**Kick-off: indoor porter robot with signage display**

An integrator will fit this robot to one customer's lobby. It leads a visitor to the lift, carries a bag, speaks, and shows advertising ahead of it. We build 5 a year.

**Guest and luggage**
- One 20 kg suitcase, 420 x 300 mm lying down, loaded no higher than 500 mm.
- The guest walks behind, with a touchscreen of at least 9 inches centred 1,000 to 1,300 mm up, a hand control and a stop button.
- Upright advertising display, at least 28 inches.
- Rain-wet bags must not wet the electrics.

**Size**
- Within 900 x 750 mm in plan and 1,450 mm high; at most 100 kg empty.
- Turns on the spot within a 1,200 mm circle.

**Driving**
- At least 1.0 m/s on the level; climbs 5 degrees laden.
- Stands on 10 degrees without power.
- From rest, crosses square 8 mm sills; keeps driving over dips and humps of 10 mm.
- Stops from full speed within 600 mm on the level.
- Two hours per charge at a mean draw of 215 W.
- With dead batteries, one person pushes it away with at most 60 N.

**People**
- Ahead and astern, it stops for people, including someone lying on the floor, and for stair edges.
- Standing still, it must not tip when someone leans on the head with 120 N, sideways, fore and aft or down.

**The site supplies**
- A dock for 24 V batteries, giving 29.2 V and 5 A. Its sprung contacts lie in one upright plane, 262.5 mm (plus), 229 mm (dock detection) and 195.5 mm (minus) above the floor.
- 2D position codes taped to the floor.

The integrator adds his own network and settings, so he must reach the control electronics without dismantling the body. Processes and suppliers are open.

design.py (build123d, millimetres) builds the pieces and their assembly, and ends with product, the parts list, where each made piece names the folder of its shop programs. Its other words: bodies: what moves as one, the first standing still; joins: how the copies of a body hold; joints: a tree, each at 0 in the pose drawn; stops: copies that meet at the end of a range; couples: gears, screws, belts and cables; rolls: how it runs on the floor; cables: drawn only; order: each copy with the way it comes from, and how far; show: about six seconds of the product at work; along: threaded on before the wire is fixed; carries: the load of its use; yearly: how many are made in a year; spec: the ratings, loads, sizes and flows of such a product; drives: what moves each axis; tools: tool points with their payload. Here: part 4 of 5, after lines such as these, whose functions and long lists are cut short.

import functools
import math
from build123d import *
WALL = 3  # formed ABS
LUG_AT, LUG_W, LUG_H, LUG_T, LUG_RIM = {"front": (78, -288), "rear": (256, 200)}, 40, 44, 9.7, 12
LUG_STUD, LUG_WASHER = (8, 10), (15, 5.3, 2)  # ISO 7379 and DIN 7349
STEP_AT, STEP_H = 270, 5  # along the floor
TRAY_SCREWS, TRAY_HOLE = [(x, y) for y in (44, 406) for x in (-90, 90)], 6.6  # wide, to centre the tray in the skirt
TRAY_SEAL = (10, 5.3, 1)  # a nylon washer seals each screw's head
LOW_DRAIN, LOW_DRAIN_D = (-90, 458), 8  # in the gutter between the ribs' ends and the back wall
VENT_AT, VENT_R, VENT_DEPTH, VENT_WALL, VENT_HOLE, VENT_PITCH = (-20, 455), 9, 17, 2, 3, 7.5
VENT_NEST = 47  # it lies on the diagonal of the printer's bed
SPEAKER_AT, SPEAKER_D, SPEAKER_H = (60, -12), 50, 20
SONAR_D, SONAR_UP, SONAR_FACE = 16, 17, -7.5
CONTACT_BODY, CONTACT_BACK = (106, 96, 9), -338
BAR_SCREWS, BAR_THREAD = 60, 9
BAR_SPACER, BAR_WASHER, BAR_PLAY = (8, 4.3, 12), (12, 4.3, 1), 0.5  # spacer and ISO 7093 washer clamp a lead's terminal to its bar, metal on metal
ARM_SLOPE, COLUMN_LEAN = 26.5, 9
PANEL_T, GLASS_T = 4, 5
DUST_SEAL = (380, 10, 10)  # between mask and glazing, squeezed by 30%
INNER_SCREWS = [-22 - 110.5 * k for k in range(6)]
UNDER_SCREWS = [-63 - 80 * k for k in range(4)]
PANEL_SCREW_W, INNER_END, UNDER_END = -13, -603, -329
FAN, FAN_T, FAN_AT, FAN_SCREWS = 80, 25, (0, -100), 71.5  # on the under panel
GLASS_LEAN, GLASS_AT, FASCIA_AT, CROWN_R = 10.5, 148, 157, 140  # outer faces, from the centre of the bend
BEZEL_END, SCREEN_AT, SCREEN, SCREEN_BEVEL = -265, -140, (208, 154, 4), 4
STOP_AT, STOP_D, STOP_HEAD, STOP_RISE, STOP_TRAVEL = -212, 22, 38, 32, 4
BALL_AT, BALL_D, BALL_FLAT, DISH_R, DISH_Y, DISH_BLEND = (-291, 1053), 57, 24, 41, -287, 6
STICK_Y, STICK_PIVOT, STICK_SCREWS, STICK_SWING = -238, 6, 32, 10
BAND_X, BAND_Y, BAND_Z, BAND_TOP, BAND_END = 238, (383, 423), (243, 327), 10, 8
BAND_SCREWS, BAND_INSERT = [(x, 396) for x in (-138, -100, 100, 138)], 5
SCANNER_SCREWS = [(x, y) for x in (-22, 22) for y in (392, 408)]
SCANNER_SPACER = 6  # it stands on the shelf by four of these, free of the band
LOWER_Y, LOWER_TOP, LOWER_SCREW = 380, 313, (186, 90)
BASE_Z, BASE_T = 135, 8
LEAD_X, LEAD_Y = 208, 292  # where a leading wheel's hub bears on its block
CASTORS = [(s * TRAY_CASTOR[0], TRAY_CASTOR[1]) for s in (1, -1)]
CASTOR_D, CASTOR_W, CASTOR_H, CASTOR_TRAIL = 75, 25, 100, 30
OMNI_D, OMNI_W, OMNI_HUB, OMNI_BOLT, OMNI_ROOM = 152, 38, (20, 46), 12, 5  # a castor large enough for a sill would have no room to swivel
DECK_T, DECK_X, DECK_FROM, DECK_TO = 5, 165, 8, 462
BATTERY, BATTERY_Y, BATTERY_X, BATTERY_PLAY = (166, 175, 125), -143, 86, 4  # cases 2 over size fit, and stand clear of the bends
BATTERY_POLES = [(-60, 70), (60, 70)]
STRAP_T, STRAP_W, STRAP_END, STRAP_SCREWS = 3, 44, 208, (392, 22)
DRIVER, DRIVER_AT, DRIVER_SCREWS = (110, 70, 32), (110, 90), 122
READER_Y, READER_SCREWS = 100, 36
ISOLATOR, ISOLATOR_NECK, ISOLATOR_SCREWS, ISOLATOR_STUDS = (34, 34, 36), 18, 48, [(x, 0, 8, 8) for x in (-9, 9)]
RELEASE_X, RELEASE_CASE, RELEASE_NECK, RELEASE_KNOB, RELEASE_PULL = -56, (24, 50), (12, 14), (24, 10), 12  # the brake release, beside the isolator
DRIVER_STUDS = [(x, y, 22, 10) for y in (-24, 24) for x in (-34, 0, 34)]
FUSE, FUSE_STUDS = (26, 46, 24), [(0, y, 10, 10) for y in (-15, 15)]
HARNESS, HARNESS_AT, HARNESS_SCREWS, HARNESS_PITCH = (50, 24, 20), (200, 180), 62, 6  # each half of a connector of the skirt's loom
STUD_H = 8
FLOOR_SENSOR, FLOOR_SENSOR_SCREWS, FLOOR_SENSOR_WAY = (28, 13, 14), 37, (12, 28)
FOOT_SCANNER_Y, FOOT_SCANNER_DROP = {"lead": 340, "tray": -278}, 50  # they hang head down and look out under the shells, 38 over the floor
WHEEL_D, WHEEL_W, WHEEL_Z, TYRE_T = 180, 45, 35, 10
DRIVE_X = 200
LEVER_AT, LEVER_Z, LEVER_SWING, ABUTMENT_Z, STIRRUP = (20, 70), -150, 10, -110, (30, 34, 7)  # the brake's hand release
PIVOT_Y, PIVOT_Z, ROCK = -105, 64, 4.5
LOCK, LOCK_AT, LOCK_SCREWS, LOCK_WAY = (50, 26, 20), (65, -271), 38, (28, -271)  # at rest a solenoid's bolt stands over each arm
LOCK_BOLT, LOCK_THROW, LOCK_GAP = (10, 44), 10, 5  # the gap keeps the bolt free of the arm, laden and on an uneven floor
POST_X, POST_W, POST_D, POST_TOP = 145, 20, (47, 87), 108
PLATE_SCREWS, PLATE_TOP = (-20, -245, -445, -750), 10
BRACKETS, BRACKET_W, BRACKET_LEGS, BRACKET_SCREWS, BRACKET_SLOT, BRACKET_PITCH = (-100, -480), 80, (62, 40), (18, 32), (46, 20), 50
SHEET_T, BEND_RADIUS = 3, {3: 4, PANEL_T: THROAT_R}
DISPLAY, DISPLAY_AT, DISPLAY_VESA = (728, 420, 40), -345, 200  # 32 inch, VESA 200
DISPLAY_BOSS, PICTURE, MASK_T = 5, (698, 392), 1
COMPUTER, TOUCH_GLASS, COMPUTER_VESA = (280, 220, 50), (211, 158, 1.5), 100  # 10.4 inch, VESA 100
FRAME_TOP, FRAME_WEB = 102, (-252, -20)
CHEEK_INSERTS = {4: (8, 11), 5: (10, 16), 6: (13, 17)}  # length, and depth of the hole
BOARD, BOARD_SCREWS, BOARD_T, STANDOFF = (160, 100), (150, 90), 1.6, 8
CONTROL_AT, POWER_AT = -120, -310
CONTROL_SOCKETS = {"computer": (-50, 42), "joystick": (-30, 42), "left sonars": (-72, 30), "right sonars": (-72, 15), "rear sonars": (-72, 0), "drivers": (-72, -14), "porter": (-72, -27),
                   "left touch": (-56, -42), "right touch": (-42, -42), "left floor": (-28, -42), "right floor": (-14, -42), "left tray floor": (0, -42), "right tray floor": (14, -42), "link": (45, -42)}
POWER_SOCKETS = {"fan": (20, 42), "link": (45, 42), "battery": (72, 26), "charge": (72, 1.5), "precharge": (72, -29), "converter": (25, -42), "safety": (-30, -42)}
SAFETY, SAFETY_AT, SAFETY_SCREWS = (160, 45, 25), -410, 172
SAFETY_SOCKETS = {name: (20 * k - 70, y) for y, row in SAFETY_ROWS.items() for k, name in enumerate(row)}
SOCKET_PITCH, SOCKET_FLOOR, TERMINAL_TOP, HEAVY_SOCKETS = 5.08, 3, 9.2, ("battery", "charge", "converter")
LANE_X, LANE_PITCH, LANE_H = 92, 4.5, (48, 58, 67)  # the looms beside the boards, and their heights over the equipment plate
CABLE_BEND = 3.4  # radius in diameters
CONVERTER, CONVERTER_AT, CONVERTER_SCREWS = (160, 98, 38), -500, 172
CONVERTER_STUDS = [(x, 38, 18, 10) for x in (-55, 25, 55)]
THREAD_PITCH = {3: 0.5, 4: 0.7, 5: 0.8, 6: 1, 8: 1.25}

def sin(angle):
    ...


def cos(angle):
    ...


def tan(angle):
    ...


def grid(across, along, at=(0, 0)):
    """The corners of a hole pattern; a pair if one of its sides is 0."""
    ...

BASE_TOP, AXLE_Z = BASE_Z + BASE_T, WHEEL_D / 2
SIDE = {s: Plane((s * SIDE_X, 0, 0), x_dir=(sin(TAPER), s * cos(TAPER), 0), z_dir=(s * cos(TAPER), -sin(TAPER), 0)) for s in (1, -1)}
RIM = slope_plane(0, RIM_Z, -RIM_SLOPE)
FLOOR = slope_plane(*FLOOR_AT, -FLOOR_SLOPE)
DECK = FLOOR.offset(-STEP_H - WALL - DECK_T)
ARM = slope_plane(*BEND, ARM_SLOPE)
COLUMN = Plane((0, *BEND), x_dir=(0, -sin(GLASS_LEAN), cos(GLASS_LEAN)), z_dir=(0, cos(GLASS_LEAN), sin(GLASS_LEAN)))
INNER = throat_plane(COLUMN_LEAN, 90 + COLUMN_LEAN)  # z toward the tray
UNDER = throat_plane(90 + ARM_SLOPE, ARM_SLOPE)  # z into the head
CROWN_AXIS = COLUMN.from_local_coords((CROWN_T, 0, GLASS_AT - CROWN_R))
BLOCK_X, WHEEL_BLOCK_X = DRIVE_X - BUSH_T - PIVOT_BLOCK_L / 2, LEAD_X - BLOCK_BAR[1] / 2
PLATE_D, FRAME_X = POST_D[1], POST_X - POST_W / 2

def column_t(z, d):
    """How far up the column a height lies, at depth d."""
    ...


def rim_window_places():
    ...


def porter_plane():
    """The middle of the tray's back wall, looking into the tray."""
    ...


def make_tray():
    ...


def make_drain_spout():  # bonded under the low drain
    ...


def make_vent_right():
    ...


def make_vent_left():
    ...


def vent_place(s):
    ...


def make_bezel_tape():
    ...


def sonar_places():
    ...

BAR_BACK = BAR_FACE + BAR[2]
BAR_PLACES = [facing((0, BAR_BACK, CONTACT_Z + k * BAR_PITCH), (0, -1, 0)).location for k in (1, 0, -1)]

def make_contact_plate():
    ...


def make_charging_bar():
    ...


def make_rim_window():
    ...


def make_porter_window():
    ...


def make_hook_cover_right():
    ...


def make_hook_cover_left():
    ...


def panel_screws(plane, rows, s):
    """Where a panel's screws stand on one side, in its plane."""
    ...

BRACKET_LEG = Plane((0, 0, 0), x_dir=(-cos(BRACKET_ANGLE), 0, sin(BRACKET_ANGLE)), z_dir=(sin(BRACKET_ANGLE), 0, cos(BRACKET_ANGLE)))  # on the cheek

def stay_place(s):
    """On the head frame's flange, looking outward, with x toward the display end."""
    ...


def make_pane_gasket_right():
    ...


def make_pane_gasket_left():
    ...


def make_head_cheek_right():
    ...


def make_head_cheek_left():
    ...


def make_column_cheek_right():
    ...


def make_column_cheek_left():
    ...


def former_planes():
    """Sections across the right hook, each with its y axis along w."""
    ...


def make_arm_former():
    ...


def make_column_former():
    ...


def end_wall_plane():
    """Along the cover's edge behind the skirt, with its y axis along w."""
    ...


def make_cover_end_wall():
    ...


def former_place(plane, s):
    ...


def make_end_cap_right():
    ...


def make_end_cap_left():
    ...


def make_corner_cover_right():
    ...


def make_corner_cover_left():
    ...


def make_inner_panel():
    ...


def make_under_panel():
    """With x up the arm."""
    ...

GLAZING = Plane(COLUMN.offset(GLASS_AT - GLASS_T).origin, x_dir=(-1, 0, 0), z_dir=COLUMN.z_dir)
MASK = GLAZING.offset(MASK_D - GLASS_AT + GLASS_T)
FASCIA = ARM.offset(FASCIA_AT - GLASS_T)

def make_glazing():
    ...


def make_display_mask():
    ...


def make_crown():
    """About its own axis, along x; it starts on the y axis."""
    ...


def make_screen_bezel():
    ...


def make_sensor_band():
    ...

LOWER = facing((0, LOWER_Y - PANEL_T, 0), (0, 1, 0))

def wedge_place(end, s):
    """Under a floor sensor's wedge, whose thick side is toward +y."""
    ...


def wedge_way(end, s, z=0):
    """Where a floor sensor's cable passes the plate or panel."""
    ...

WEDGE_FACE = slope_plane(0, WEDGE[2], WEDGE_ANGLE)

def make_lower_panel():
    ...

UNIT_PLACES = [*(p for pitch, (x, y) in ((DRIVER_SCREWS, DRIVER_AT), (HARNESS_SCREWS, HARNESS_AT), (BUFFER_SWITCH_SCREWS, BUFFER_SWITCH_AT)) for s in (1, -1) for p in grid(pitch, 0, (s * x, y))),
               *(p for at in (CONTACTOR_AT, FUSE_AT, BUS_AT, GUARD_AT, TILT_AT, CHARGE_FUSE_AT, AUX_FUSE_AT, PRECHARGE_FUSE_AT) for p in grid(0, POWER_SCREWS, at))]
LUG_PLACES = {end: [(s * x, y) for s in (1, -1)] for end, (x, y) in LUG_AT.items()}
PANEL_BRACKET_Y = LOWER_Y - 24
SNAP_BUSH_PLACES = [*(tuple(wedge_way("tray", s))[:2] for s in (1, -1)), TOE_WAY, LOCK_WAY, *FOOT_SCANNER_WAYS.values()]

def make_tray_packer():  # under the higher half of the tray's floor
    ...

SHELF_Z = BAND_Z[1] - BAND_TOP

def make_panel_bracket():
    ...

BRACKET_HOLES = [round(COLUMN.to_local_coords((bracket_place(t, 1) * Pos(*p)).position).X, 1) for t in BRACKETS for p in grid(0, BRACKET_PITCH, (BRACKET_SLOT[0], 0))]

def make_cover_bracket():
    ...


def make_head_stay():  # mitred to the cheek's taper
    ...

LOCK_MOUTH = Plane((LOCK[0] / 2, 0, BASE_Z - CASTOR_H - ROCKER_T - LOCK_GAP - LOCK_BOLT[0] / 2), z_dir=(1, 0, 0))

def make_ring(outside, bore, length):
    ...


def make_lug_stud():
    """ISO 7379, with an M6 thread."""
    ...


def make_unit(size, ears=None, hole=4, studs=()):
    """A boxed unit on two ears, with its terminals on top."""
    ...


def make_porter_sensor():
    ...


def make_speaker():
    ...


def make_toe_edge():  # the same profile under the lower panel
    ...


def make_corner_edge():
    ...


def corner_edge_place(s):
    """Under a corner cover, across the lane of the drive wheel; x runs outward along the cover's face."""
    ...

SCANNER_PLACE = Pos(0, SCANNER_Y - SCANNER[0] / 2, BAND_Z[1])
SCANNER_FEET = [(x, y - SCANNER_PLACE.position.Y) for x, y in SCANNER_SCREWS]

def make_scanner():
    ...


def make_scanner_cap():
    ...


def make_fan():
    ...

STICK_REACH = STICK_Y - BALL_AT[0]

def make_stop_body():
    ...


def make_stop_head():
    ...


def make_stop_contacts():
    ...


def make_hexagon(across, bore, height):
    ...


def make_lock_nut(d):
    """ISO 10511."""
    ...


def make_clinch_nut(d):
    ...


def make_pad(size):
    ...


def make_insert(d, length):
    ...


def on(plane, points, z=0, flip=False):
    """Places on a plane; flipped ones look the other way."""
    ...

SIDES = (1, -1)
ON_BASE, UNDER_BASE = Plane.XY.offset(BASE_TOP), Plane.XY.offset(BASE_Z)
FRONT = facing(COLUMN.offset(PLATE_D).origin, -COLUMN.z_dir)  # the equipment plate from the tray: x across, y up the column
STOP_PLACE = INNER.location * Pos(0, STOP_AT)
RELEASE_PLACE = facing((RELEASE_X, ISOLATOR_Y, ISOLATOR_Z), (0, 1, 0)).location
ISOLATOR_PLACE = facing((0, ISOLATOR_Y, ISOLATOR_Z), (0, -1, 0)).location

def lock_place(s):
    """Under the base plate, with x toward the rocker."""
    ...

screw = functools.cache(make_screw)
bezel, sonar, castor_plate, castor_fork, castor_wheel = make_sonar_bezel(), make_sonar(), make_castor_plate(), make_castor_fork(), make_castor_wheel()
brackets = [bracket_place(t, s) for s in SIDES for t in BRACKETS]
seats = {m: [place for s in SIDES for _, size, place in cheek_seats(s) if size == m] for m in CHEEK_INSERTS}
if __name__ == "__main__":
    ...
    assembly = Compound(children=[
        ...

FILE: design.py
        *[p * make_lug_stud() for p in on(ON_BASE, LUG_PLACES["rear"])],  # Lug stud
        *[p * make_ring(*LUG_WASHER) for p in on(ON_BASE, LUG_PLACES["front"], LUG_T)],  # Lug washer
        *[p * screw(5, 20) for p in on(ON_BASE, LUG_PLACES["front"], LUG_T + LUG_WASHER[2])],  # Lug screw
        vent_place(1) * Rot(0, 0, -VENT_NEST) * make_vent_right(),  # Vent right-1
        vent_place(-1) * Rot(0, 0, VENT_NEST) * make_vent_left(),  # Vent left-1
        *[vent_place(s) * Pos(s * SPEAKER_AT[0], SPEAKER_AT[1], -VENT_DEPTH - VENT_WALL) * make_speaker() for s in SIDES],  # Speaker
        *[place * bezel for place in sonar_places()],  # Sonar bezel
        *[place * make_bezel_tape() for place in sonar_places()],  # Bezel tape
        *[place * Pos(0, SONAR_UP, SONAR_FACE) * sonar for place in sonar_places()],  # Sonar
        Location() * make_contact_plate(),  # Contact plate-1
        *[place * make_charging_bar() for place in BAR_PLACES],  # Charging bar
        *[p * make_ring(*BAR_SPACER) for place in BAR_PLACES for p in on(place, grid(BAR_SCREWS, 0), 0, True)],  # Bar spacer
        *[p * make_ring(*BAR_WASHER) for place in BAR_PLACES for p in on(place, grid(BAR_SCREWS, 0), -BAR_SPACER[2], True)],  # Bar washer
        *[p * screw(4, 20) for place in BAR_PLACES for p in on(place, grid(BAR_SCREWS, 0), BAR_BACK - CONTACT_BACK, True)],  # Bar screw
        *[place * Pos(0, 0, -WALL - 6) * make_unit((36, 46, 6)) for place in rim_window_places()],  # Touch sensor
        *[place * Pos(0, 0, -WALL) * make_rim_window() for place in rim_window_places()],  # Rim window
        DECK.offset(DECK_T).location * make_tray_packer(),  # Tray packer-1
        Location() * make_tray(),  # Tray-1
        FLOOR.location * Pos(*LOW_DRAIN, -STEP_H - WALL) * Rot(180, 0, 0) * make_drain_spout(),  # Drain spout-1
        *[p * make_ring(*TRAY_SEAL) for p in (*on(FLOOR, TRAY_SCREWS[:2]), *on(FLOOR, TRAY_SCREWS[2:], -STEP_H))],  # Tray seal
        *[p * screw(5, 14, "button") for p in on(FLOOR, TRAY_SCREWS[:2], TRAY_SEAL[2])],  # Front tray screw
        *[p * screw(5, 10, "button") for p in on(FLOOR, TRAY_SCREWS[2:], TRAY_SEAL[2] - STEP_H)],  # Rear tray screw
        porter_plane().location * make_porter_window(),  # Porter window-1
        porter_plane().offset(-WALL).location * make_porter_sensor(),  # Porter sensor-1
        SIDE[1].location * make_hook_cover_right(),  # Hook cover right-1
        SIDE[-1].location * make_hook_cover_left(),  # Hook cover left-1
        SIDE[1].location * make_head_cheek_right(),  # Head cheek right-1
        SIDE[-1].location * make_head_cheek_left(),  # Head cheek left-1
        SIDE[1].location * make_column_cheek_right(),  # Column cheek right-1
        SIDE[-1].location * make_column_cheek_left(),  # Column cheek left-1
        SIDE[1].location * make_end_cap_right(),  # End cap right-1
        SIDE[-1].location * make_end_cap_left(),  # End cap left-1
        SIDE[1].location * make_corner_cover_right(),  # Corner cover right-1
        SIDE[-1].location * make_corner_cover_left(),  # Corner cover left-1
        *[corner_edge_place(s) * make_corner_edge() for s in SIDES],  # Corner edge
        SIDE[1].location * make_pane_gasket_right(),  # Pane gasket right-1
        SIDE[-1].location * make_pane_gasket_left(),  # Pane gasket left-1
        *[place * make_insert(4, CHEEK_INSERTS[4][0]) for place in seats[4]],  # Panel insert
        *[place * make_insert(5, CHEEK_INSERTS[5][0]) for place in seats[5]],  # Cheek insert
        *[place * make_insert(6, CHEEK_INSERTS[6][0]) for place in seats[6]],  # Stay insert
        *[stay_place(s) * make_head_stay() for s in SIDES],  # Head stay
        *[stay_place(s) * Pos(0, 0, -SHEET_T) * Rot(180, 0, 0) * screw(6, 35) for s in SIDES],  # Stay screw
        *[former_place(plane, s) * make_arm_former() for s in SIDES for plane in former_planes()[:-1]],  # Arm former
        *[former_place(former_planes()[-1], s) * make_column_former() for s in SIDES],  # Column former
        *[former_place(end_wall_plane(), s) * make_cover_end_wall() for s in SIDES],  # Cover end wall
        *[place * make_cover_bracket() for place in brackets],  # Cover bracket
        *[p * screw(5, 16, "button") for place in brackets for p in on(place * BRACKET_LEG.location, [(x, 0) for x in BRACKET_SCREWS], SHEET_T)],  # Cheek screw
        *[p * screw(5, 12, "button") for p in on(COLUMN, [(t, s * POST_X) for s in SIDES for t in BRACKET_HOLES], POST_D[0] - SHEET_T, True)],  # Bracket screw
        MASK.location * make_display_mask(),  # Display mask-1
        *[p * make_pad(DUST_SEAL) for p in on(MASK, grid(0, (DISPLAY[0] + PICTURE[0]) / 2, (0, DISPLAY_AT)), MASK_T, True)],  # Dust seal
        GLAZING.location * make_glazing(),  # Glazing-1
        Location(CROWN_AXIS, (GLASS_LEAN, 0, 0)) * make_crown(),  # Crown-1
        FASCIA.location * make_screen_bezel(),  # Screen bezel-1
        Location() * make_sensor_band(),  # Sensor band-1
        *[p * make_insert(4, BAND_INSERT) for p in on(Plane.XY, BAND_SCREWS, SHELF_Z, True)],  # Band insert
        *[p * screw(4, 8) for p in on(Plane.XY, BAND_SCREWS, SHELF_Z - SHEET_T, True)],  # Band screw
        *[p * make_ring(SCANNER_SPACER, 3.2, BAND_TOP) for p in on(Plane.XY, SCANNER_SCREWS, SHELF_Z)],  # Scanner spacer
        SCANNER_PLACE * make_scanner(),  # Laser scanner-1
        SCANNER_PLACE * make_scanner_cap(),  # Scanner cap-1
        *[p * screw(3, 18) for p in on(Plane.XY, SCANNER_SCREWS, SHELF_Z - SHEET_T, True)],  # Scanner screw
        *[Pos(s * LOWER_SCREW[0], PANEL_BRACKET_Y, BASE_Z) * Rot(0, 0, 90) * make_panel_bracket() for s in SIDES],  # Panel bracket
        *[p * screw(5, 10) for p in on(UNDER_BASE, grid(2 * LOWER_SCREW[0], 0, (0, PANEL_BRACKET_Y)), -SHEET_T, True)],  # Panel bracket screw
        LOWER.location * make_lower_panel(),  # Lower panel-1
        Location() * make_toe_edge(),  # Toe edge-1
        *[p * make_clinch_nut(5) for p in on(LOWER, grid(2 * LOWER_SCREW[0], 0, (0, LOWER_SCREW[1])), -SHEET_T, True)],  # Lower panel nut
        *[p * screw(5, 10, "button") for p in on(LOWER, grid(2 * LOWER_SCREW[0], 0, (0, LOWER_SCREW[1])), PANEL_T)],  # Lower panel screw
        UNDER.location * Rot(0, 0, 90) * make_under_panel(),  # Under panel-1
        UNDER.location * Pos(*FAN_AT, PANEL_T) * make_fan(),  # Fan-1
        *[p * screw(4, 35, "button") for p in on(UNDER, grid(FAN_SCREWS, FAN_SCREWS, FAN_AT), 0, True)],  # Fan screw
        *[p * make_lock_nut(4) for p in on(UNDER, grid(FAN_SCREWS, FAN_SCREWS, FAN_AT), PANEL_T + FAN_T)],  # Fan nut
        INNER.location * make_inner_panel(),  # Inner panel-1
        *[p * screw(4, 12, "button") for s in SIDES for p in on(INNER, panel_screws(INNER, INNER_SCREWS, s))],  # Panel screw
        *[p * screw(4, 12, "button") for s in SIDES for p in on(UNDER, panel_screws(UNDER, UNDER_SCREWS, s), 0, True)],  # Panel screw
        STOP_PLACE * make_stop_body(),  # Stop body-1
        STOP_PLACE * make_stop_head(),  # Stop head-1
        STOP_PLACE * Pos(0, 0, -PANEL_T - 6) * make_hexagon(27, STOP_D, 6),  # Stop nut-1
        STOP_PLACE * make_stop_contacts(),  # Stop contacts-1
    ])


# ---- The product

def copies(name, first=1, last=None):
    return [f"{name}-{k}" for k in range(first, (last or first) + 1)]


def put(names, way=None, travel=60):
    step = {"put": [names] if isinstance(names, str) else names}
    return step if way is None else {**step, "from": list(way), "travel": travel}


def along(names, *moves):
    return {**put(names), "path": [list(move) for move in moves]}


def through_hatch(names):
    """In from the tray, under the head."""
    return along(names, -COLUMN.z_dir * 80, (0, 0, -130))


def made(material, finish, name):
    return {"folder": name.lower().replace(" ", "_"), "material": material, "finish": finish}


def bought(name, finish, grams, material="ABS", **more):
    return {"bought": name, "finish": finish, "material": material, "grams": grams, **more}


def thread(d, points, start, end, male=False):
    return [{"male": male, "d": d, "pitch": THREAD_PITCH.get(d, 1.5), "from": [*p, start], "to": [*p, end]} for p in points]


WHITE, BLUE, BLACK = "#f4f5f3 paint", "#0a0930 paint", "#060607 paint"
ALUMINIUM, BENT = "aluminium 6061-T6", "aluminium 5052-H32"
HANDS = ("right", "left")
MADE = [
    ("ABS", WHITE, ["Skirt", "Hook cover right", "Hook cover left", "Cover end wall"]),
    ("ABS", BLUE, ["Tray", "Sensor band", *(f"{piece} {hand}" for piece in ("Head cheek", "Column cheek") for hand in HANDS)]),
    ("ABS", "#060607 plastic", ["Lower panel", "Display mask"]),
    ("ABS", "white plastic", ["Arm former", "Column former"]),
    ("PA12", WHITE, ["Contact plate", "Corner cover right", "Corner cover left"]),
    ("PA12", BLUE, ["Sonar bezel", "Vent right", "Vent left"]),
    ("PA12", BLACK, ["Nose", "End cap right", "End cap left"]),
    ("PA12", "white plastic", [f"{end} lug {hand}" for end in ("Front", "Rear") for hand in HANDS]),
    ("PA12", "black plastic", ["Sensor wedge", "Drain spout", "Drain pipe"]),
    ("acrylic", "#060607 plastic", ["Inner panel", "Under panel", "Crown", "Screen bezel", "Rim window", "Porter window", "Tray packer"]),
    ("acrylic", "#101214 clear", ["Glazing"]),
    ("acetal (POM)", "white plastic", ["Ball"]),
    ("brass C360", "brass", ["Charging bar"]),
    (ALUMINIUM, "aluminium", ["Base plate", "Wheel block", "Drive carrier right", "Drive carrier left", "Bearing spacer", "Axle sleeve", "Rocker arm", "Pivot block",
                              "Head stay", "Front pillar", "Rear pillar", "Deck", "Post", "Crossbar", "Panel prop"]),
    (BENT, "aluminium", ["Battery tray", "Battery strap", "Gusset right", "Gusset left", "Cover bracket", "Panel bracket", "Isolator stand", "Head frame", "Equipment plate"]),
    ("steel C45", "steel", ["Axle", "Pivot pin"]),
    ("FR4", "green", ["Control board", "Power board"]),
]
STANDARD = {
    "ISO4762 M12x70": ["Omni bolt"], "ISO4762 M4x40": ["Foot scanner screw"],
    "ISO4762 M8x35": ["Head bolt"], "ISO4762 M8x30": ["Rocker screw"], "ISO4762 M8x25": ["Foot screw"], "ISO4762 M8x16": ["Castor bolt", "Pivot screw"], "ISO4762 M6x35": ["Crossbar screw", "Stay screw"],
    "ISO4762 M6x16": ["Gusset screw"], "ISO4762 M6x14": ["Wheel screw", "Display screw"], "ISO4762 M6x10": ["Gusset foot screw"],
    "ISO4762 M5x20": ["Gearbox screw", "Lug screw"], "ISO4762 M5x14": ["Strap screw"], "ISO4762 M5x10": ["Panel bracket screw", "Stand screw"],
    "ISO4762 M4x20": ["Bar screw"], "ISO4762 M4x16": ["Reader screw"], "ISO4762 M4x10": ["Computer screw", "Nose screw"], "ISO4762 M4x8": ["Unit screw", "Converter screw", "Band screw", "Lock screw"],
    "ISO4762 M3x18": ["Scanner screw"], "ISO4762 M3x8": ["Floor sensor screw", "Joystick screw"], "ISO4762 M3x6": ["Board screw", "Wireless screw", "Safety controller screw"], "ISO2338 6x16": ["Block dowel"],
    "ISO7380 M5x16": ["Cheek screw"], "ISO7380 M5x14": ["Front tray screw"], "ISO7380 M5x12": ["Plate screw", "Bracket screw", "Prop screw"], "ISO7380 M5x10": ["Lower panel screw", "Rear tray screw"],
    "ISO7380 M4x35": ["Fan screw"], "ISO10642 M8x20": ["Block screw"], "ISO10642 M5x16": ["Deck screw"],
    "ISO7040 M8": ["Head nut"], "ISO10511 M4": ["Fan nut"], "CLINCH M5": ["Lower panel nut"], "CLINCH M4": ["Isolator nut", "Converter nut"],
    "INSERT M6x13": ["Stay insert"], "INSERT M5x10": ["Cheek insert"], "INSERT M4x8": ["Nose insert", "Panel insert"], "INSERT M4x5": ["Band insert"], "INSERT M3x6": ["Joystick insert", "Wedge insert"],
    "BEARING 6004": ["Bearing inner ring", "Bearing outer ring"],
}
CASTOR = "swivel castor, top plate 77 x 67, 75 x 25 polyurethane, 75 kg"
OMNI = "double-row omni wheel 152 x 38, polyurethane rollers, ball bearings on a 12 mm sleeve, 50 kg"
SOLENOID = "locking solenoid 24 V, 12 W to pull and 2 W to hold, 10 mm bolt sprung out, 10 mm stroke, 1,200 N across it, with position switch"
GEARMOTOR = "brushless planetary gear motor 24 V 150 W, 3000 rpm, 25:1, with 0.4 N m spring-applied brake, hand-release lever and 500-line encoder"
DRIVE_WHEEL = "drive wheel 180 x 45, polyurethane on a flanged aluminium hub, 150 kg"
STOP = "emergency stop button 22 mm, 38 mm head, twist release, 2 NC"
JOYSTICK = "two-axis Hall-effect joystick 5 V, spring-centred with 0.3 N m, with end stops and an M6 stem"
PANEL_PC = "panel computer 10.4 inch with touchscreen and audio amplifier, 12 V 40 W, VESA 100"
LIDAR = "laser scanner 60 x 75 x 60, 240 degrees, with switched protective fields and two safe outputs, 12 V 4.5 W"
RELEASE = "turn-to-lock pull control for two Bowden cables, 12 mm stroke, with NC switch"
CONNECTOR = "keyed latching connector, 16 poles, 9 A, plug and flanged socket"
BOUGHT = {
    "Panel screw": {"bought": "ISO7380 M4x12", "finish": "stainless steel"},
    "Castor plate": bought(CASTOR, "zinc steel", 153, "steel"),
    "Castor fork": bought(CASTOR, "zinc steel", 194, "steel"),
    "Castor wheel": bought(CASTOR, "dark grey rubber", 87, "rubber"),
    "Omni wheel": bought(OMNI, "dark grey plastic", 640, "PA6"),
    "Omni hub": bought(OMNI, "steel", 130, "steel"),
    "Lock case": bought(SOLENOID, "zinc steel", 170, "steel"),
    "Lock bolt": bought(SOLENOID, "steel", 27, "steel"),
    "Buffer switch": bought("inductive proximity switch 12 mm in a two-screw clamp, 3 mm on any metal, NC, 24 V", "black plastic", 45, "PA6"),
    "Gearbox": bought(GEARMOTOR, "steel", 950, "steel"),
    "Gearbox shaft": bought(GEARMOTOR, "steel", 50, "steel"),
    "Motor": bought(GEARMOTOR, "black paint", 1050, "steel"),
    "Brake": bought(GEARMOTOR, "zinc steel", 350, "steel"),
    "Brake lever": bought(GEARMOTOR, "zinc steel", 40, "steel"),
    "Release case": bought(RELEASE, "zinc steel", 70, "zinc", threads=thread(RELEASE_NECK[0], [(0, 0)], 0.5, RELEASE_NECK[1], True)),
    "Release knob": bought(RELEASE, "black plastic", 12, "steel"),
    "Release nut": bought(RELEASE, "zinc steel", 5, "steel", threads=thread(RELEASE_NECK[0], [(0, 0)], 0, 5)),
    "Encoder": bought(GEARMOTOR, "black plastic", 50),
    "Key": bought("parallel key DIN6885 A 4 x 4 x 20, steel C45", "steel", 2.4, "steel"),
    "Circlip": bought("shaft circlip DIN 471 20 x 1.2, groove 19 x 1.3", "blackened steel", 1.3, "spring steel", flexible=True),
    "Wheel hub": bought(DRIVE_WHEEL, "aluminium", 545, "aluminium"),
    "Tyre": bought(DRIVE_WHEEL, "grey rubber", 275, "polyurethane"),
    "Pivot bush": bought("flanged sintered bronze bush 16 x 20 x 16, flange 24 x 2", "bronze", 14, "sintered bronze"),
    "Bump stop": bought("self-adhesive rubber buffer 16 x 5", "black rubber", 1.2, "rubber"),
    "Pivot washer": bought("large washer ISO 7093 M8", "zinc steel", 6, "steel"),
    "Lug washer": bought("thick washer DIN 7349 M5", "zinc steel", 2.4, "steel"),
    "Tray seal": {"bought": "NYLON M5", "finish": "black plastic"},
    "Lug stud": bought("shoulder screw ISO 7379 8 x 10, M6", "blackened steel", 12, "steel", threads=thread(6, [(0, 0)], 0, -11, True)),
    "Scanner spacer": bought("aluminium spacer 6 x 3.2 x 10", "aluminium", 0.5, "aluminium"),
    "Bar spacer": bought("brass spacer sleeve 8 x 4.3 x 12", "brass", 3.6, "brass"),
    "Bar washer": bought("large washer ISO 7093 M4, brass", "brass", 0.8, "brass"),
    "Battery": bought("sealed lead-acid battery 12 V 26 Ah, 166 x 175 x 125", "dark grey plastic", 8300),
    "Battery pad": bought("self-adhesive EPDM foam strip 40 x 8, 300 long", "black rubber", 12, "foam"),
    "Battery liner": bought("self-adhesive EPDM foam strip 12 x 6, 40 long", "black rubber", 0.4, "foam"),
    "Battery spacer": bought("self-adhesive EPDM foam strip 40 x 8, 100 long", "black rubber", 4, "foam"),
    "Dust seal": bought("self-adhesive EPDM foam strip 10 x 10, 380 long", "black rubber", 4.5, "foam"),
    **{f"Pane gasket {hand}": bought("EPDM foam U-channel 8 x 8 for 4 to 6 mm panes, 1,340 long", "black rubber", 20, "foam") for hand in HANDS},
    "Base cable bush": bought("nylon snap bushing for a 12 mm hole, 8 mm panel", "black plastic", 0.6, "PA6", flexible=True),
    "Plate cable bush": bought("nylon snap bushing for a 20 mm hole, 3 mm panel", "black plastic", 0.8, "PA6", flexible=True),
    "Loom clamp": bought("hinged nylon cable clamp 42 x 18, self-adhesive", "black plastic", 4, "PA6"),
    "Prop pad": bought("self-adhesive rubber buffer 12 x 3.5", "black rubber", 0.4, "rubber"),
    "Motor driver": bought("brushless servo driver 24 V, 10 A, 20 A peak, with encoder input and loop-through, quick stop, safe torque off and RS-485", "black paint", 300, "aluminium"),
    "Contactor": bought("dc contactor 50 A with mirror contact, coil 24 V 4 W", "black plastic", 200, "PA6"),
    "Safety controller": bought("programmable two-channel safety controller 24 V 5 W, with speed and direction monitor for two encoders, contactor feedback and 2 A outputs", "yellow plastic", 300, "PA6"),
    "Tilt sensor": bought("two-channel safety inclinometer with gyroscope, two axes, 24 V 0.5 W", "black plastic", 70, "PA6"),
    "Foot scanner": bought("laser scanner 50 x 50 x 60, 270 degrees, with switched protective fields and two safe outputs, IP65, 24 V 3 W", "black plastic", 150, "PC"),
    "Foot scanner standoff": bought("hexagon standoff M4 x 50, male-female", "brass", 17, "brass",
                                    threads=thread(4, [(0, 0)], FOOT_SCANNER_DROP, FOOT_SCANNER_DROP - 12) + thread(4, [(0, 0)], 0, -6, True)),
    "Battery guard": bought("low-voltage disconnect 24 V 20 A, off under 22.5 V, on over 25 V", "black plastic", 70, "PA6"),
    "Skirt socket": bought(CONNECTOR, "black plastic", 20, "PA6"),
    "Skirt plug": bought(CONNECTOR, "black plastic", 20, "PA6"),
    "Main fuse": bought("fuse holder with 30 A strip fuse", "black plastic", 60, "PA6"),
    **{f"{branch} fuse": bought(f"fuse holder with studs and {amperes} A blade fuse", "black plastic", 40, "PA6") for branch, amperes in (("Charge", 7.5), ("Auxiliary", 15), ("Precharge", 1))},
    "Minus bus": bought("bus bar with four studs, 60 A", "black plastic", 50, "PA6"),
    "Isolator": bought("battery isolator switch 24 V 100 A", "black plastic", 110, "PA6"),
    "Code reader": bought("2D floor code camera with ring light and shroud, USB 5 V 2 W", "black plastic", 160, threads=thread(4, grid(READER_SCREWS, READER_SCREWS), 0, -10)),

    "Floor sensor": bought("infrared distance sensor 5 V, 100 to 800 mm", "black plastic", 5),
    "Signage display": bought("open-frame monitor 32 inch, 12 V 90 W, VESA 200", "#272b27 paint", 9000, "steel", threads=thread(6, grid(DISPLAY_VESA, DISPLAY_VESA), 0, 14)),
    "Standoff": bought("hexagon standoff M3 x 8, male-female", "brass", 1.6, "brass", threads=thread(3, [(0, 0)], STANDOFF, 2) + thread(3, [(0, 0)], 0, -5, True)),
    "Converter": bought("dc converter 24 V to 12 V, 150 W", "aluminium", 550, "aluminium"),
    "Wireless unit": bought("wireless LAN adapter, USB 5 V 2 W", "grey plastic", 90),
    "Fan": bought("axial fan 80 x 80 x 25, 24 V 2 W, 64 m3/h", "black plastic", 80),
    "Computer": bought(PANEL_PC, "black paint", 2100, "aluminium", threads=thread(4, grid(COMPUTER_VESA, COMPUTER_VESA), 0, 10)),
    "Touchscreen": bought(PANEL_PC, "#4b524e plastic", 120, "glass"),
    "Joystick": bought(JOYSTICK, "black plastic", 70, "PA6"),
    "Joystick gimbal": bought(JOYSTICK, "black plastic", 2, "PA6"),
    "Joystick lever": bought(JOYSTICK, "blackened steel", 25, "steel", threads=thread(6, [(0, 0)], STICK_REACH - BALL_FLAT, STICK_REACH - BALL_FLAT + 13, True)),
    "Bumper": bought("pressure-sensitive safety edge with bonding lip, NC, 1,800 long, joined from profiles 9 x 6 for the tray end and 15 x 6 for the flanks", "#1a1a38 rubber", 210, "rubber"),
    "Toe edge": bought("pressure-sensitive safety edge 9 x 6 with bonding lip, NC, 410 long", "black rubber", 37, "rubber"),
    "Corner edge": bought("pressure-sensitive safety edge 20 x 6, self-adhesive, NC, 94 long", "#1a1a38 rubber", 13, "rubber"),
    "Speaker": bought("loudspeaker 50 x 20, 8 ohm, 3 W", "black paint", 50, "steel"),
    "Bezel tape": bought("double-sided acrylic foam tape 1 mm, die-cut ring", "black rubber", 0.2, "foam"),
    "Sonar": bought("ultrasonic range finder 40 kHz, 16 mm transducer, I2C, 5 V", "black plastic", 5),
    "Touch sensor": bought("capacitive touch sensor 5 V", "black plastic", 10),
    "Porter sensor": bought("infrared proximity sensor 5 V", "black plastic", 15),
    "Laser scanner": bought(LIDAR, "#222426 plastic", 160, "PC", threads=thread(3, SCANNER_FEET, 0, 7)),
    "Scanner cap": bought(LIDAR, "#1d3358 plastic", 25, "PC"),
    "Stop body": bought(STOP, "black plastic", 14, "PA6", threads=thread(STOP_D, [(0, 0)], -0.5, -13, True)),
    "Stop head": bought(STOP, "red plastic", 14, "PA6"),
    "Stop nut": bought(STOP, "grey plastic", 4, "PA6", threads=thread(STOP_D, [(0, 0)], 0, 6)),
    "Stop contacts": bought(STOP, "grey plastic", 28, "PA6"),
}
UP, DOWN, AHEAD, ASTERN = (0, 0, 1), (0, 0, -1), (0, 1, 0), (0, -1, 0)
TO_DISPLAY, TO_TRAY = tuple(COLUMN.z_dir), tuple(-COLUMN.z_dir)


def pair(name, k):
    return copies(name, 2 * k - 1, 2 * k)


def four(name, k):
    return copies(name, 4 * k - 3, 4 * k)


def drive_steps(k, s, hand):
    out, inward, (near, far) = (s, 0, 0), (-s, 0, 0), (2 * k - 1, 2 * k)
    return [
        put(f"Drive carrier {hand}-1"), put(f"Pivot pin-{k}", out, 110),
        put([f"Bearing outer ring-{far}", f"Bearing inner ring-{far}"], inward, 70), put(f"Axle-{k}", out),
        put([f"Bearing spacer-{far}", f"Axle sleeve-{k}"], inward), put([f"Bearing outer ring-{near}", f"Bearing inner ring-{near}"], inward),
        put(f"Circlip-{k}", inward), put(f"Bearing spacer-{near}", inward),
        {"group": f"gearmotor {k}", "steps": [put([f"{part}-{k}" for part in ("Gearbox", "Gearbox shaft", "Motor", "Brake", "Brake lever", "Encoder")]), put(f"Key-{k}", (0, s, 0), 20)]},
        put(f"@gearmotor {k}", inward), *(along(four("Gearbox screw", k)[n::2], (-s * 30, 0, 0), (0, 0, z)) for n, z in enumerate((-40, 70))),
        put([f"Wheel hub-{k}", f"Tyre-{k}"], out), put(four("Wheel screw", k), out, 30),
        put(f"Rocker arm-{k}", UP), put(pair("Rocker screw", k), UP, 40), put(pair("Bump stop", k), UP, 20),
        {"group": f"pivot block {k}", "steps": [put(f"Pivot block-{k}"), put(f"Pivot bush-{near}", out, 20), put(f"Pivot bush-{far}", inward, 20), put(pair("Block dowel", k), UP, 20)]},
        put(f"@pivot block {k}", inward, 210), put(f"Pivot washer-{k}", inward, 20), put(f"Pivot screw-{k}", inward, 30),
    ]


def leading_wheel_steps(k, s):
    steps = [put(f"Wheel block-{k}"), put(pair("Block dowel", k + 2), UP, 20), put([f"Omni hub-{k}", f"Omni wheel-{k}"], (s, 0, 0)), put(f"Omni bolt-{k}", (s, 0, 0), 80)]
    return [{"group": f"leading wheel {k}", "steps": steps}, put(f"@leading wheel {k}", DOWN), put(pair("Block screw", k + 2), UP, 30)]


def floor_sensor_steps(k, end, s):
    place = wedge_place(end, s)
    aim = Plane(place * WEDGE_FACE.location).z_dir
    steps = [put(f"Sensor wedge-{k}"), put(pair("Wedge insert", k), aim, 20), put(f"Floor sensor-{k}", aim, 20), put(pair("Floor sensor screw", k), aim, 20)]
    return [{"group": f"floor sensor {k}", "steps": steps}, put(f"@floor sensor {k}", Plane(place).z_dir, 30)]


def sonar_steps(first, last):
    ways = [Plane(place).z_dir for place in sonar_places()]
    return [step for k in range(first, last + 1) for step in (put(f"Bezel tape-{k}", ways[k - 1], 30), put(f"Sonar bezel-{k}", ways[k - 1], 30), put(f"Sonar-{k}", -ways[k - 1], 30))]


def skirt_steps():
    steps = [put("Skirt-1"), *sonar_steps(1, 9), put("Contact plate-1", ASTERN, 40), put(copies("Charging bar", 1, 3), ASTERN, 30)]
    steps += [put(copies(f"Bar {part}", 1, 6), AHEAD, 30) for part in ("spacer", "washer", "screw")]
    for k, (s, hand) in enumerate(zip(SIDES, HANDS), 1):
        normal = Plane(vent_place(s)).z_dir
        steps += [put(f"Vent {hand}-1", normal, 40), put(f"Speaker-{k}", -normal, 30), put(f"Touch sensor-{k}", (-s, 0, -1), 30), put(f"Rim window-{k}", UP, 20)]
        steps += [put(f"Front lug {hand}-1", AHEAD, 40), put(f"Rear lug {hand}-1", (-s, 0, 0), 40)]
    return [*steps, put("Bumper-1", DOWN, 30)]


def side_steps(k, s, hand):
    out, up_arm = SIDE[s].z_dir, SIDE[s].x_dir * s * cos(ARM_SLOPE) + Vector(0, 0, sin(ARM_SLOPE))
    inserts = copies("Panel insert", 10 * k - 9, 10 * k)
    return [
        put(f"Column cheek {hand}-1"), put(inserts[:len(INNER_SCREWS)], INNER.z_dir, 20), put(four("Cheek insert", k), -out, 20),
        {"group": f"{hand} head cheek", "steps": [put(f"Head cheek {hand}-1"), put(inserts[len(INNER_SCREWS):], -UNDER.z_dir, 20), put(f"Stay insert-{k}", (-s, 0, 0), 20)]}, put(f"@{hand} head cheek", UP),
        put(f"Pane gasket {hand}-1", -out, 20), put([*pair("Arm former", k), f"Column former-{k}", f"Cover end wall-{k}"], out), put(f"Hook cover {hand}-1", out, 100),
        put(f"End cap {hand}-1", -up_arm, 30), put(f"Corner cover {hand}-1", out), put(f"Corner edge-{k}", DOWN, 20), put(pair("Cover bracket", k), -out), put(four("Cheek screw", k), -out, 30),
    ]


ORDER = [
    put("Base plate-1"), *leading_wheel_steps(1, 1), *leading_wheel_steps(2, -1), *floor_sensor_steps(3, "tray", 1), *floor_sensor_steps(4, "tray", -1),
    *(step for k, (s, hand) in enumerate(zip(SIDES, HANDS), 1) for step in ({"group": f"drive {k}", "steps": drive_steps(k, s, hand)}, put(f"@drive {k}", DOWN, 140), put(pair("Block screw", k), UP, 30))),
    *(put([f"Castor {part}-{k}" for part in ("plate", "fork", "wheel")], DOWN) for k in (1, 2)),
    *(along([f"Castor bolt-{k}" for k in range(1, 9) if (k - 1) % 4 // 2 == n], (0, 0, -20), (s * 15, 0, 0), (0, 0, -86)) for n, s in enumerate((-1, 1))),
    put("Code reader-1", DOWN), put(copies("Reader screw", 1, 4), UP, 30), put(copies("Lug stud", 1, 2), UP, 20),
    *(step for k in (1, 2) for step in ({"group": f"panel bracket {k}", "steps": [put(f"Panel bracket-{k}"), put(f"Lower panel nut-{k}", ASTERN, 20)]}, put(f"@panel bracket {k}", DOWN))),
    put(copies("Panel bracket screw", 1, 2), DOWN, 20), put(copies("Base cable bush", 1, len(SNAP_BUSH_PLACES)), UP, 20),
    *(along([f"Lock case-{k}", f"Lock bolt-{k}"], (-s * 30, 0, 0), (0, 0, -140)) for k, s in enumerate(SIDES, 1)), put(copies("Lock screw", 1, 4), DOWN, 30),
    put(copies("Foot scanner standoff", 1, 8), DOWN, 20), put(copies("Foot scanner", 1, 2), DOWN), put(copies("Foot scanner screw", 1, 8), DOWN),
    put([*copies("Motor driver", 1, 2), *copies("Skirt socket", 1, 2), "Contactor-1", "Main fuse-1", "Minus bus-1", "Battery guard-1"], UP),
    put(["Charge fuse-1", "Auxiliary fuse-1", "Precharge fuse-1", "Tilt sensor-1", *copies("Buffer switch", 1, 2)], UP), put(copies("Unit screw", 1, len(UNIT_PLACES)), UP, 20), put("Drain pipe-1", UP),
    {"group": "stand", "steps": [put("Isolator stand-1"), put(copies("Isolator nut", 1, 2), AHEAD, 20)]}, put("@stand", UP), put(copies("Stand screw", 1, 2), UP, 20),
    put("Isolator-1", ASTERN, 40), put(copies("Unit screw", len(UNIT_PLACES) + 1, len(UNIT_PLACES) + 2), ASTERN, 20), put("Release case-1", ASTERN, 30), put("Release nut-1", AHEAD, 20), put("Release knob-1", AHEAD, 40),
    put("Battery tray-1", UP), put(copies("Battery liner", 1, 4), UP, 30), put("Battery-1", UP), put("Battery spacer-1", (-1, 0, 0), 30), put("Battery-2", UP, 140),
    put("Battery liner-5", (1, 0, 0), 30), put("Battery liner-6", (-1, 0, 0), 30),
    {"group": "strap", "steps": [put("Battery strap-1"), put("Battery pad-1", DOWN, 140)]}, put("@strap", UP, 140), put(copies("Strap screw", 1, 4), UP, 20),
    put([*copies("Front pillar", 1, 2), *copies("Rear pillar", 1, 2), *copies("Post", 1, 2)], UP), put(copies("Foot screw", 1, 8), DOWN, 40),
    put(copies("Crossbar", 1, 3), TO_TRAY), put(copies("Crossbar screw", 1, 3), (1, 0, 0)), put(copies("Crossbar screw", 4, 6), (-1, 0, 0)),
    *(step for k, (s, hand) in enumerate(zip(SIDES, HANDS), 1) for step in (along(f"Gusset {hand}-1", (s * 12, 0, 0), (0, 0, 20), (s * 110, 0, 0)), put(pair("Gusset screw", k), (s, 0, 0), 30))),
    put(copies("Gusset foot screw", 1, 4), UP, 20),
    {"group": "equipment plate", "steps": [put("Equipment plate-1"), put(copies("Converter nut", 1, 2), TO_DISPLAY, 20), put("Plate cable bush-1", TO_TRAY, 20),
                                           put(copies("Panel prop", 1, 2), TO_TRAY), put(copies("Prop screw", 1, 2), TO_DISPLAY, 20), put(copies("Prop pad", 1, 2), TO_TRAY, 20)]},
    put(copies("Loom clamp", 1, 6), TO_TRAY, 30), put("@equipment plate", TO_DISPLAY, 100), put(copies("Plate screw", 1, 2 * len(PLATE_SCREWS)), TO_DISPLAY, 20), put("Signage display-1", TO_DISPLAY), put(copies("Display screw", 1, 4), TO_TRAY, 30),
    {"group": "head", "steps": [put("Head frame-1"), put(["Computer-1", "Touchscreen-1"], ARM.z_dir), put(copies("Computer screw", 1, 4), -ARM.z_dir, 20)]},
    put("@head", -ARM.y_dir, 150), put(pair("Head bolt", 1), (1, 0, 0)), put(pair("Head bolt", 2), (-1, 0, 0)), put(pair("Head nut", 1), (-1, 0, 0), 20), put(pair("Head nut", 2), (1, 0, 0), 20),
    {"group": "nose", "steps": [put("Nose-1"), put(pair("Nose insert", 1), (-1, 0, 0), 20), put(pair("Nose insert", 2), (1, 0, 0), 20),
                                put(copies("Joystick insert", 1, 4), AHEAD, 20), put(["Joystick-1", "Joystick gimbal-1", "Joystick lever-1"], AHEAD), put(copies("Joystick screw", 1, 4), AHEAD, 20)]},
    put("@nose", ASTERN), *(along(pair("Nose screw", k), (-s * 20, 0, 0), ARM.y_dir * 130, ARM.z_dir * -120) for k, s in enumerate(SIDES, 1)),
    put("Display mask-1", TO_DISPLAY), put(copies("Dust seal", 1, 2), TO_DISPLAY, 20),
    {"group": "band", "steps": [put("Sensor band-1"), put(copies("Band insert", 1, 4), DOWN, 90), *sonar_steps(10, 12)]}, put("@band", AHEAD), put(copies("Band screw", 1, 4), DOWN, 90),
    put(copies("Scanner spacer", 1, 4), UP, 20),
    {"group": "lower panel", "steps": [put("Lower panel-1"), put("Toe edge-1", DOWN, 20), *floor_sensor_steps(1, "panel", 1), *floor_sensor_steps(2, "panel", -1)]},
    put("@lower panel", DOWN, 270), put(copies("Lower panel screw", 1, 2), AHEAD, 20),
    {"group": "left side", "steps": side_steps(2, -1, "left")}, put("@left side", (-1, 0, 0), 120), through_hatch(four("Bracket screw", 2)),
    put("Glazing-1", (1, 0, 0), 480), put("Crown-1", (1, 0, 0), 420), put("Screen bezel-1", (1, 0, 0), 420),
    {"group": "right side", "steps": side_steps(1, 1, "right")}, put("@right side", (1, 0, 0), 120), through_hatch(four("Bracket screw", 1)),
    put(copies("Head stay", 1, 2), -ARM.z_dir, 90), *(along(f"Stay screw-{k}", (-s * 45, 0, 0), ARM.z_dir * -120) for k, s in enumerate(SIDES, 1)),
    put(["Laser scanner-1", "Scanner cap-1"], AHEAD, 90), put(copies("Scanner screw", 1, 4), DOWN, 90),
    through_hatch(copies("Standoff", 1, 8)), through_hatch(["Control board-1", "Power board-1", "Safety controller-1", "Converter-1"]), along("Wireless unit-1", -COLUMN.z_dir * 50, (0, 0, -220)),
    through_hatch([*copies("Board screw", 1, 8), *copies("Safety controller screw", 1, 2), *copies("Converter screw", 1, 2)]), along(copies("Wireless screw", 1, 2), -COLUMN.z_dir * 50, (0, 0, -220)),
    {"group": "under panel", "steps": [put("Under panel-1"), put("Fan-1", UNDER.z_dir), put(copies("Fan screw", 1, 4), -UNDER.z_dir, 40), put(copies("Fan nut", 1, 4), UNDER.z_dir, 20)]},
    put("@under panel", DOWN, 200), put(copies("Panel screw", 13, 20), -UNDER.z_dir, 20),
    {"group": "skirt", "steps": skirt_steps()}, along("@skirt", (0, -30, 0), RIM.y_dir * -75, (0, 0, 64), (0, -700, 0)),
    put(copies("Lug washer", 1, 2), UP, 20), put(copies("Lug screw", 1, 2), UP, 30), *(along(f"Skirt plug-{k}", (0, 0, 30), (-s * 50, -60, 0), (0, 0, 350)) for k, s in enumerate(SIDES, 1)),
    put("Deck-1", UP, 160), put(copies("Deck screw", 1, 4), DECK.z_dir, 150),
    put("Tray packer-1", UP, 130), {"group": "tray", "steps": [put("Tray-1"), put("Porter window-1", ASTERN, 20), put("Porter sensor-1", AHEAD, 20), put("Drain spout-1", -FLOOR.z_dir, 20)]},
    along("@tray", RIM.y_dir * -16, (0, -30, 130), (0, -600, 0)), put(four("Tray seal", 1), FLOOR.z_dir, 60),
    put([*pair("Front tray screw", 1), *pair("Rear tray screw", 1)], FLOOR.z_dir, 60), put("Ball-1", ASTERN, 40),
    {"group": "inner panel", "steps": [put("Inner panel-1"), put(["Stop body-1", "Stop head-1"], INNER.z_dir, 30), put("Stop nut-1", -INNER.z_dir, 20), put("Stop contacts-1", -INNER.z_dir, 20)]},
    {**along("@inner panel", RIM.y_dir * -8, (550, 0, 0)), "turn": {"at": INNER.from_local_coords((0, INNER_END)), "axis": [1, 0, 0], "angle": 8}},
    *(along(copies("Panel screw", 6 * k - 5, 6 * k), INNER.z_dir * 16, (s * 120, 0, 0)) for k, s in enumerate(SIDES, 1)),
]

# Empty, each tyre bears about 175 N, each leading wheel 175 N and each castor 95 N; the payload adds 50 N to a tyre.
# Weight holds the body down with 170 N m ahead and, while the rockers are free, 138 N m astern. The brakes give 222 N and the drivers are set to 280 N at most;
#   rearing takes 355 N, or 290 N with the payload at the lip. At rest the locks carry the body back to the castors: 245 N m, or a pull of 230 N on the head.
# From rest, a square 10 mm sill under both leading wheels asks 195 N and a grip of 0.59 empty, 216 N and 0.51 laden; the tyres grip with 0.62. The castors follow with 185 N, or 245 laden.
BODIES, JOINTS, JOINS, STOPS, COUPLES, DRIVES = {"chassis": []}, [], [], [], [], []
for k, (s, hand) in enumerate(zip(SIDES, HANDS), 1):
    carrier, wheel, rocker, lever, omni, lock = (f"{hand} {part}" for part in ("carrier", "wheel", "rocker", "brake lever", "omni wheel", "lock"))
    BODIES[carrier] = [f"Drive carrier {hand}-1", *(f"{part}-{k}" for part in ("Gearbox", "Motor", "Brake", "Encoder", "Rocker arm", "Pivot pin", "Pivot washer", "Pivot screw", "Castor plate")),
                       *four("Gearbox screw", k), *four("Castor bolt", k), *(copy for part in ("Bearing outer ring", "Bearing spacer", "Rocker screw", "Bump stop") for copy in pair(part, k))]
    BODIES[wheel] = [*(f"{part}-{k}" for part in ("Axle", "Axle sleeve", "Circlip", "Gearbox shaft", "Key", "Wheel hub", "Tyre")), *pair("Bearing inner ring", k), *four("Wheel screw", k)]
    BODIES[lever], BODIES[omni], BODIES[lock] = [f"Brake lever-{k}"], [f"Omni wheel-{k}"], [f"Lock bolt-{k}"]
    JOINTS += [{"name": rocker, "type": "hinge", "on": "chassis", "moves": carrier, "at": [s * BLOCK_X, PIVOT_Y, PIVOT_Z], "axis": [1, 0, 0], "range": [-ROCK, ROCK], "after": {lock: LOCK_THROW}},
               {"name": lock, "type": "slide", "on": "chassis", "moves": lock, "at": (lock_place(s) * LOCK_MOUTH.location).position, "axis": [-s, 0, 0], "range": [0, LOCK_THROW]},
               {"name": omni, "type": "hinge", "on": "chassis", "moves": omni, "at": [s * (LEAD_X + OMNI_HUB[1] / 2), LEAD_Y, OMNI_D / 2], "axis": [-1, 0, 0]},
               {"name": wheel, "type": "hinge", "on": carrier, "moves": wheel, "at": [s * (DRIVE_X + WHEEL_Z + WHEEL_W / 2), 0, AXLE_Z], "axis": [-1, 0, 0]},
               {"name": lever, "type": "hinge", "on": carrier, "moves": lever, "at": [s * (DRIVE_X + LEVER_Z), 0, AXLE_Z], "axis": [0, s, 0], "range": [0, LEVER_SWING]}]
    STOPS += [{"joint": rocker, "at": at, "between": [buffer, "Base plate-1"]} for at, buffer in zip((ROCK, -ROCK), pair("Bump stop", k))]
    COUPLES += [{"follows": lever, "drive": "brake release", "ratio": LEVER_SWING / RELEASE_PULL, "cable": True}]
    # 150 W at 3000 rpm is 0.48 N m; through 25:1 at 85% that is 10 N m and 120 rpm, or 1.1 m/s.
    DRIVES += [{"joint": wheel, "by": [f"Gearbox-{k}", f"Gearbox shaft-{k}"], "rated": 10, "peak": 20, "speed": 720, "brake": True},
               {"joint": lock, "by": [f"Lock case-{k}", f"Lock bolt-{k}"], "rated": 4, "peak": 8, "speed": 100}]
    JOINS += [[f"Bump stop-{2 * k - 1}", f"Drive carrier {hand}-1", "glue"], [f"Bump stop-{2 * k}", f"Rocker arm-{k}", "glue"], [f"Pivot pin-{k}", f"Drive carrier {hand}-1", "press"],
              *([copy, f"Pivot block-{k}", "press"] for part in ("Pivot bush", "Block dowel") for copy in pair(part, k)), *([ring, f"Axle-{k}", "press"] for ring in pair("Bearing inner ring", k)),
              *([dowel, f"Wheel block-{k}", "press"] for dowel in pair("Block dowel", k + 2)),
              [f"Vent {hand}-1", "Skirt-1", "glue"], [f"Speaker-{k}", f"Vent {hand}-1", "glue"], [f"Touch sensor-{k}", "Skirt-1", "glue"], [f"Rim window-{k}", f"Touch sensor-{k}", "glue"],
              *([f"{end} lug {hand}-1", "Skirt-1", "glue"] for end in ("Front", "Rear")),
              *([f"{piece} {hand}-1", f"Head cheek {hand}-1", "glue"] for piece in ("Column cheek", "Hook cover", "End cap")),
              *([f"{piece} {hand}-1", f"Column cheek {hand}-1", "glue"] for piece in ("Hook cover", "Corner cover")),
              *([rib, f"{piece} {hand}-1", "glue"] for rib in pair("Arm former", k) for piece in ("Head cheek", "Hook cover")),
              *([f"{rib}-{k}", f"{piece} {hand}-1", "glue"] for rib in ("Column former", "Cover end wall") for piece in ("Column cheek", "Hook cover")),
              [f"Corner edge-{k}", f"Corner cover {hand}-1", "glue"], *([f"Pane gasket {hand}-1", f"{piece} cheek {hand}-1", "glue"] for piece in ("Column", "Head")),
              *([f"Pane gasket {hand}-1", pane, "clamp"] for pane in ("Glazing-1", "Crown-1", "Screen bezel-1")),
              [f"Sensor wedge-{k}", "Lower panel-1", "glue"], [f"Sensor wedge-{k + 2}", "Base plate-1", "glue"], [f"Dust seal-{k}", "Display mask-1", "glue"],
              *([insert, f"{'Column' if n < len(INNER_SCREWS) else 'Head'} cheek {hand}-1", "press"] for n, insert in enumerate(copies("Panel insert", 10 * k - 9, 10 * k))),
              *([insert, f"Column cheek {hand}-1", "press"] for insert in four("Cheek insert", k)), [f"Stay insert-{k}", f"Head cheek {hand}-1", "press"]]
for k, (x, y) in enumerate(CASTORS, 1):
    BODIES[f"castor fork {k}"], BODIES[f"castor wheel {k}"] = [f"Castor fork-{k}"], [f"Castor wheel-{k}"]
    JOINTS += [{"name": f"castor swivel {k}", "type": "hinge", "on": f"{HANDS[k - 1]} carrier", "moves": f"castor fork {k}", "at": [x, y, CASTOR_H - 9], "axis": UP},
               {"name": f"castor wheel {k}", "type": "hinge", "on": f"castor fork {k}", "moves": f"castor wheel {k}", "at": [x, y + CASTOR_TRAIL, CASTOR_D / 2], "axis": [-1, 0, 0]}]
BODIES.update({"speed lever": ["Joystick gimbal-1"], "turn lever": ["Joystick lever-1", "Ball-1"], "stop button": ["Stop head-1"], "brake release": ["Release knob-1"]})
# None keeps a setting by friction: the joystick's own spring centres the lever; button and release knob latch inside and are let go by a twist
GIMBAL = {"type": "hinge", "at": [0, STICK_Y + STICK_PIVOT, BALL_AT[1]], "range": [-STICK_SWING, STICK_SWING]}
JOINTS += [{"name": "speed lever", **GIMBAL, "on": "chassis", "moves": "speed lever", "axis": [-1, 0, 0], "holds_by": ["Joystick-1", "Joystick gimbal-1"]},
           {"name": "turn lever", **GIMBAL, "on": "speed lever", "moves": "turn lever", "axis": UP, "holds_by": ["Joystick gimbal-1", "Joystick lever-1"]},
           {"name": "brake release", "type": "slide", "on": "chassis", "moves": "brake release", "at": RELEASE_PLACE.position, "axis": AHEAD, "range": [0, RELEASE_PULL], "holds_by": ["Release case-1", "Release knob-1"]},
           {"name": "stop button", "type": "slide", "on": "chassis", "moves": "stop button", "at": STOP_PLACE.position, "axis": -INNER.z_dir, "range": [0, STOP_TRAVEL], "holds_by": ["Stop body-1", "Stop head-1"]}]
JOINS += [["Bumper-1", "Skirt-1", "glue"], ["Toe edge-1", "Lower panel-1", "glue"], ["Battery pad-1", "Battery strap-1", "glue"], ["Contact plate-1", "Skirt-1", "glue"], ["Porter window-1", "Tray-1", "glue"], ["Porter sensor-1", "Tray-1", "glue"],
          ["Touchscreen-1", "Computer-1", "glue"], ["Plate cable bush-1", "Equipment plate-1", "snap"], *([bush, "Base plate-1", "snap"] for bush in copies("Base cable bush", 1, len(SNAP_BUSH_PLACES))),
          ["Drain spout-1", "Tray-1", "glue"], ["Drain pipe-1", "Base plate-1", "glue"], ["Display mask-1", "Signage display-1", "glue"], *([f"Loom clamp-{k}", f"Crossbar-{(k + 1) // 2}", "glue"] for k in range(1, 7)),
          *(join for k in (1, 2) for join in ([f"Prop pad-{k}", f"Panel prop-{k}", "glue"], [f"Isolator nut-{k}", "Isolator stand-1", "press"],
                                              [f"Converter nut-{k}", "Equipment plate-1", "press"], [f"Lower panel nut-{k}", f"Panel bracket-{k}", "press"])),
          *([f"Bezel tape-{k}", "Skirt-1" if k < 10 else "Sensor band-1", "glue"] for k in range(1, 13)),
          *([f"{piece}-{k}", f"Sonar bezel-{k}", "glue"] for piece in ("Bezel tape", "Sonar") for k in range(1, 13)),
          *([insert, "Nose-1", "press"] for insert in (*four("Joystick insert", 1), *four("Nose insert", 1))),
          *([insert, "Sensor band-1", "press"] for insert in four("Band insert", 1)), *([insert, f"Sensor wedge-{k}", "press"] for k in range(1, 5) for insert in pair("Wedge insert", k)),
          ["Battery spacer-1", "Battery-1", "glue"], *([f"Battery liner-{k}", "Battery tray-1" if k < 5 else f"Battery-{k - 4}", "glue"] for k in range(1, 7))]
# Heat-set inserts are melted into the plastic, not pressed cold
# The glue on screws that turn or shake is medium-strength threadlocker, which a key undoes
for k, hand in enumerate(HANDS, 1):
    LOCKED = {f"Axle-{k}": four("Wheel screw", k), f"Drive carrier {hand}-1": four("Gearbox screw", k) + pair("Rocker screw", k), f"Pivot pin-{k}": [f"Pivot screw-{k}"],
              f"Pivot block-{k}": pair("Block screw", k), f"Rocker arm-{k}": four("Castor bolt", k), f"Wheel block-{k}": [*pair("Block screw", k + 2), f"Omni bolt-{k}"]}
    JOINS += [[screw, piece, "glue"] for piece, screws in LOCKED.items() for screw in screws]


def cable(d, colour, *corners, start="chassis"):
    """A cable along straight runs, with a round bend at each corner."""
    corners = [Vector(p) for p in corners]
    ways = [(b - a).normalized() for a, b in zip(corners, corners[1:])]
    through = [[start, corners[0], ways[0]]]
    for corner, before, after in zip(corners[1:], ways, ways[1:]):
        reach = CABLE_BEND * d * tan(before.get_angle(after) / 2)
        through += [["chassis", corner - before * reach, before], ["chassis", corner + after * reach, after]]
    return {"d": d, "finish": f"{colour} rubber", "through": [*through, ["chassis", corners[-1], ways[-1]]]}


def over(x, t, h):
    """A point h over the equipment plate."""
    return FRONT.from_local_coords((x, t, h))


def lane(k, s):
    return s * (LANE_X + k * LANE_PITCH)


def foot(x, z, h=LANE_H[0]):
    """Where a loom has come down to this height."""
    return over(x, column_t(z, PLATE_D - h), h)


def socket(board, name, h=LANE_H[0], pin=0):
    """Out of a socket of one of the boards or of the safety controller, up to h."""
    sockets, t = {"control": (CONTROL_SOCKETS, CONTROL_AT), "power": (POWER_SOCKETS, POWER_AT), "safety": (SAFETY_SOCKETS, SAFETY_AT)}[board]
    (x, y), top = sockets[name], SAFETY[2] + STUD_H if board == "safety" else STANDOFF + BOARD_T + (TERMINAL_TOP if name in HEAVY_SOCKETS else SOCKET_FLOOR)
    return [over(x, t + y + pin * SOCKET_PITCH, level) for level in (top, h)]


def down(board, name, x, z, pin=0, h=LANE_H[0]):
    """From a socket into a lane, and down it to a height."""
    pad, top = socket(board, name, h, pin)
    return [pad, top, over(x, FRONT.to_local_coords(top).Y - 0.7 * abs(x - top.X), h), foot(x, z, h)]


def harness_x(s, way):
    return s * (HARNESS_AT[0] + way * HARNESS_PITCH)


def to_skirt(run, s, way):
    """On from the foot of a lane, past the gusset and into the back of a skirt socket."""
    x, y, z = harness_x(s, way), HARNESS_AT[1] + HARNESS[1] / 2, BASE_TOP + HARNESS[2] / 3
    return [*run, (run[-1].X, y + 20, run[-1].Z), (x, y + 20, run[-1].Z), (x, y + 20, z), (x, y, z)]


def skirt_plug(s, way, z):
    """Out of a skirt plug, up to a height."""
    return [(harness_x(s, way), HARNESS_AT[1], level) for level in (BASE_TOP + 2 * HARNESS[2], z)]


def floor_sensor(end, s, behind):
    """From behind the plate or panel to a floor sensor."""
    plug = WEDGE_FACE.from_local_coords((0, FLOOR_SENSOR[1] / 2, FLOOR_SENSOR[2] / 2))
    return [wedge_way(end, s, -behind), wedge_way(end, s, plug.Z), *off(wedge_place(end, s), plug)]


def from_computer(x, to_x, h):
    """Out of the computer's back, along the arm and round into the column."""
    return [ARM.from_local_coords((x, SCREEN_AT, z)) for z in (FRAME_TOP, 55)] + [over(to_x, 65, h)]


def stud(at, size, studs, k, z, dx=0):
    """From a terminal of a unit on the base plate, up to a height."""
    return [(at[0] + studs[k][0] + dx, at[1] + studs[k][1], level) for level in (BASE_TOP + size[2] + STUD_H, z)]


def fuse(at, k, z, dx=0):
    return stud(at, FUSE, FUSE_STUDS, k, z, dx)


def lock_plug(s, dy=0):
    """On the tail of a rocker's lock."""
    return Vector(s * (LOCK_AT[0] - LOCK[0] / 2), LOCK_AT[1] + dy, BASE_Z - LOCK[2] + 6)


def driver(s, k, z, dx=0):
    """Terminals 0 to 2: encoder, brake, motor; 3 to 5: RS-485, minus, plus."""
    return [(s * x, y, level) for x, y, level in stud(DRIVER_AT, DRIVER, DRIVER_STUDS, k, z, dx)]


def pole(s, k, z):
    x, y = BATTERY_POLES[k]
    return [(s * (BATTERY_X + x), BATTERY_Y + y, level) for level in (BASE_TOP + STRAP_T + BATTERY[2] + 6, z)]


def isolator(k):
    """Out of a terminal on the isolator's back."""
    return off(ISOLATOR_PLACE, *((ISOLATOR_STUDS[k][0], 0, ISOLATOR[2] + STUD_H + lead) for lead in (0, 26)))


def converter(k, dx=0):
    return [over(CONVERTER_STUDS[k][0] + dx, CONVERTER_AT + CONVERTER_STUDS[k][1], h) for h in (CONVERTER[2] + STUD_H, LANE_H[2])]
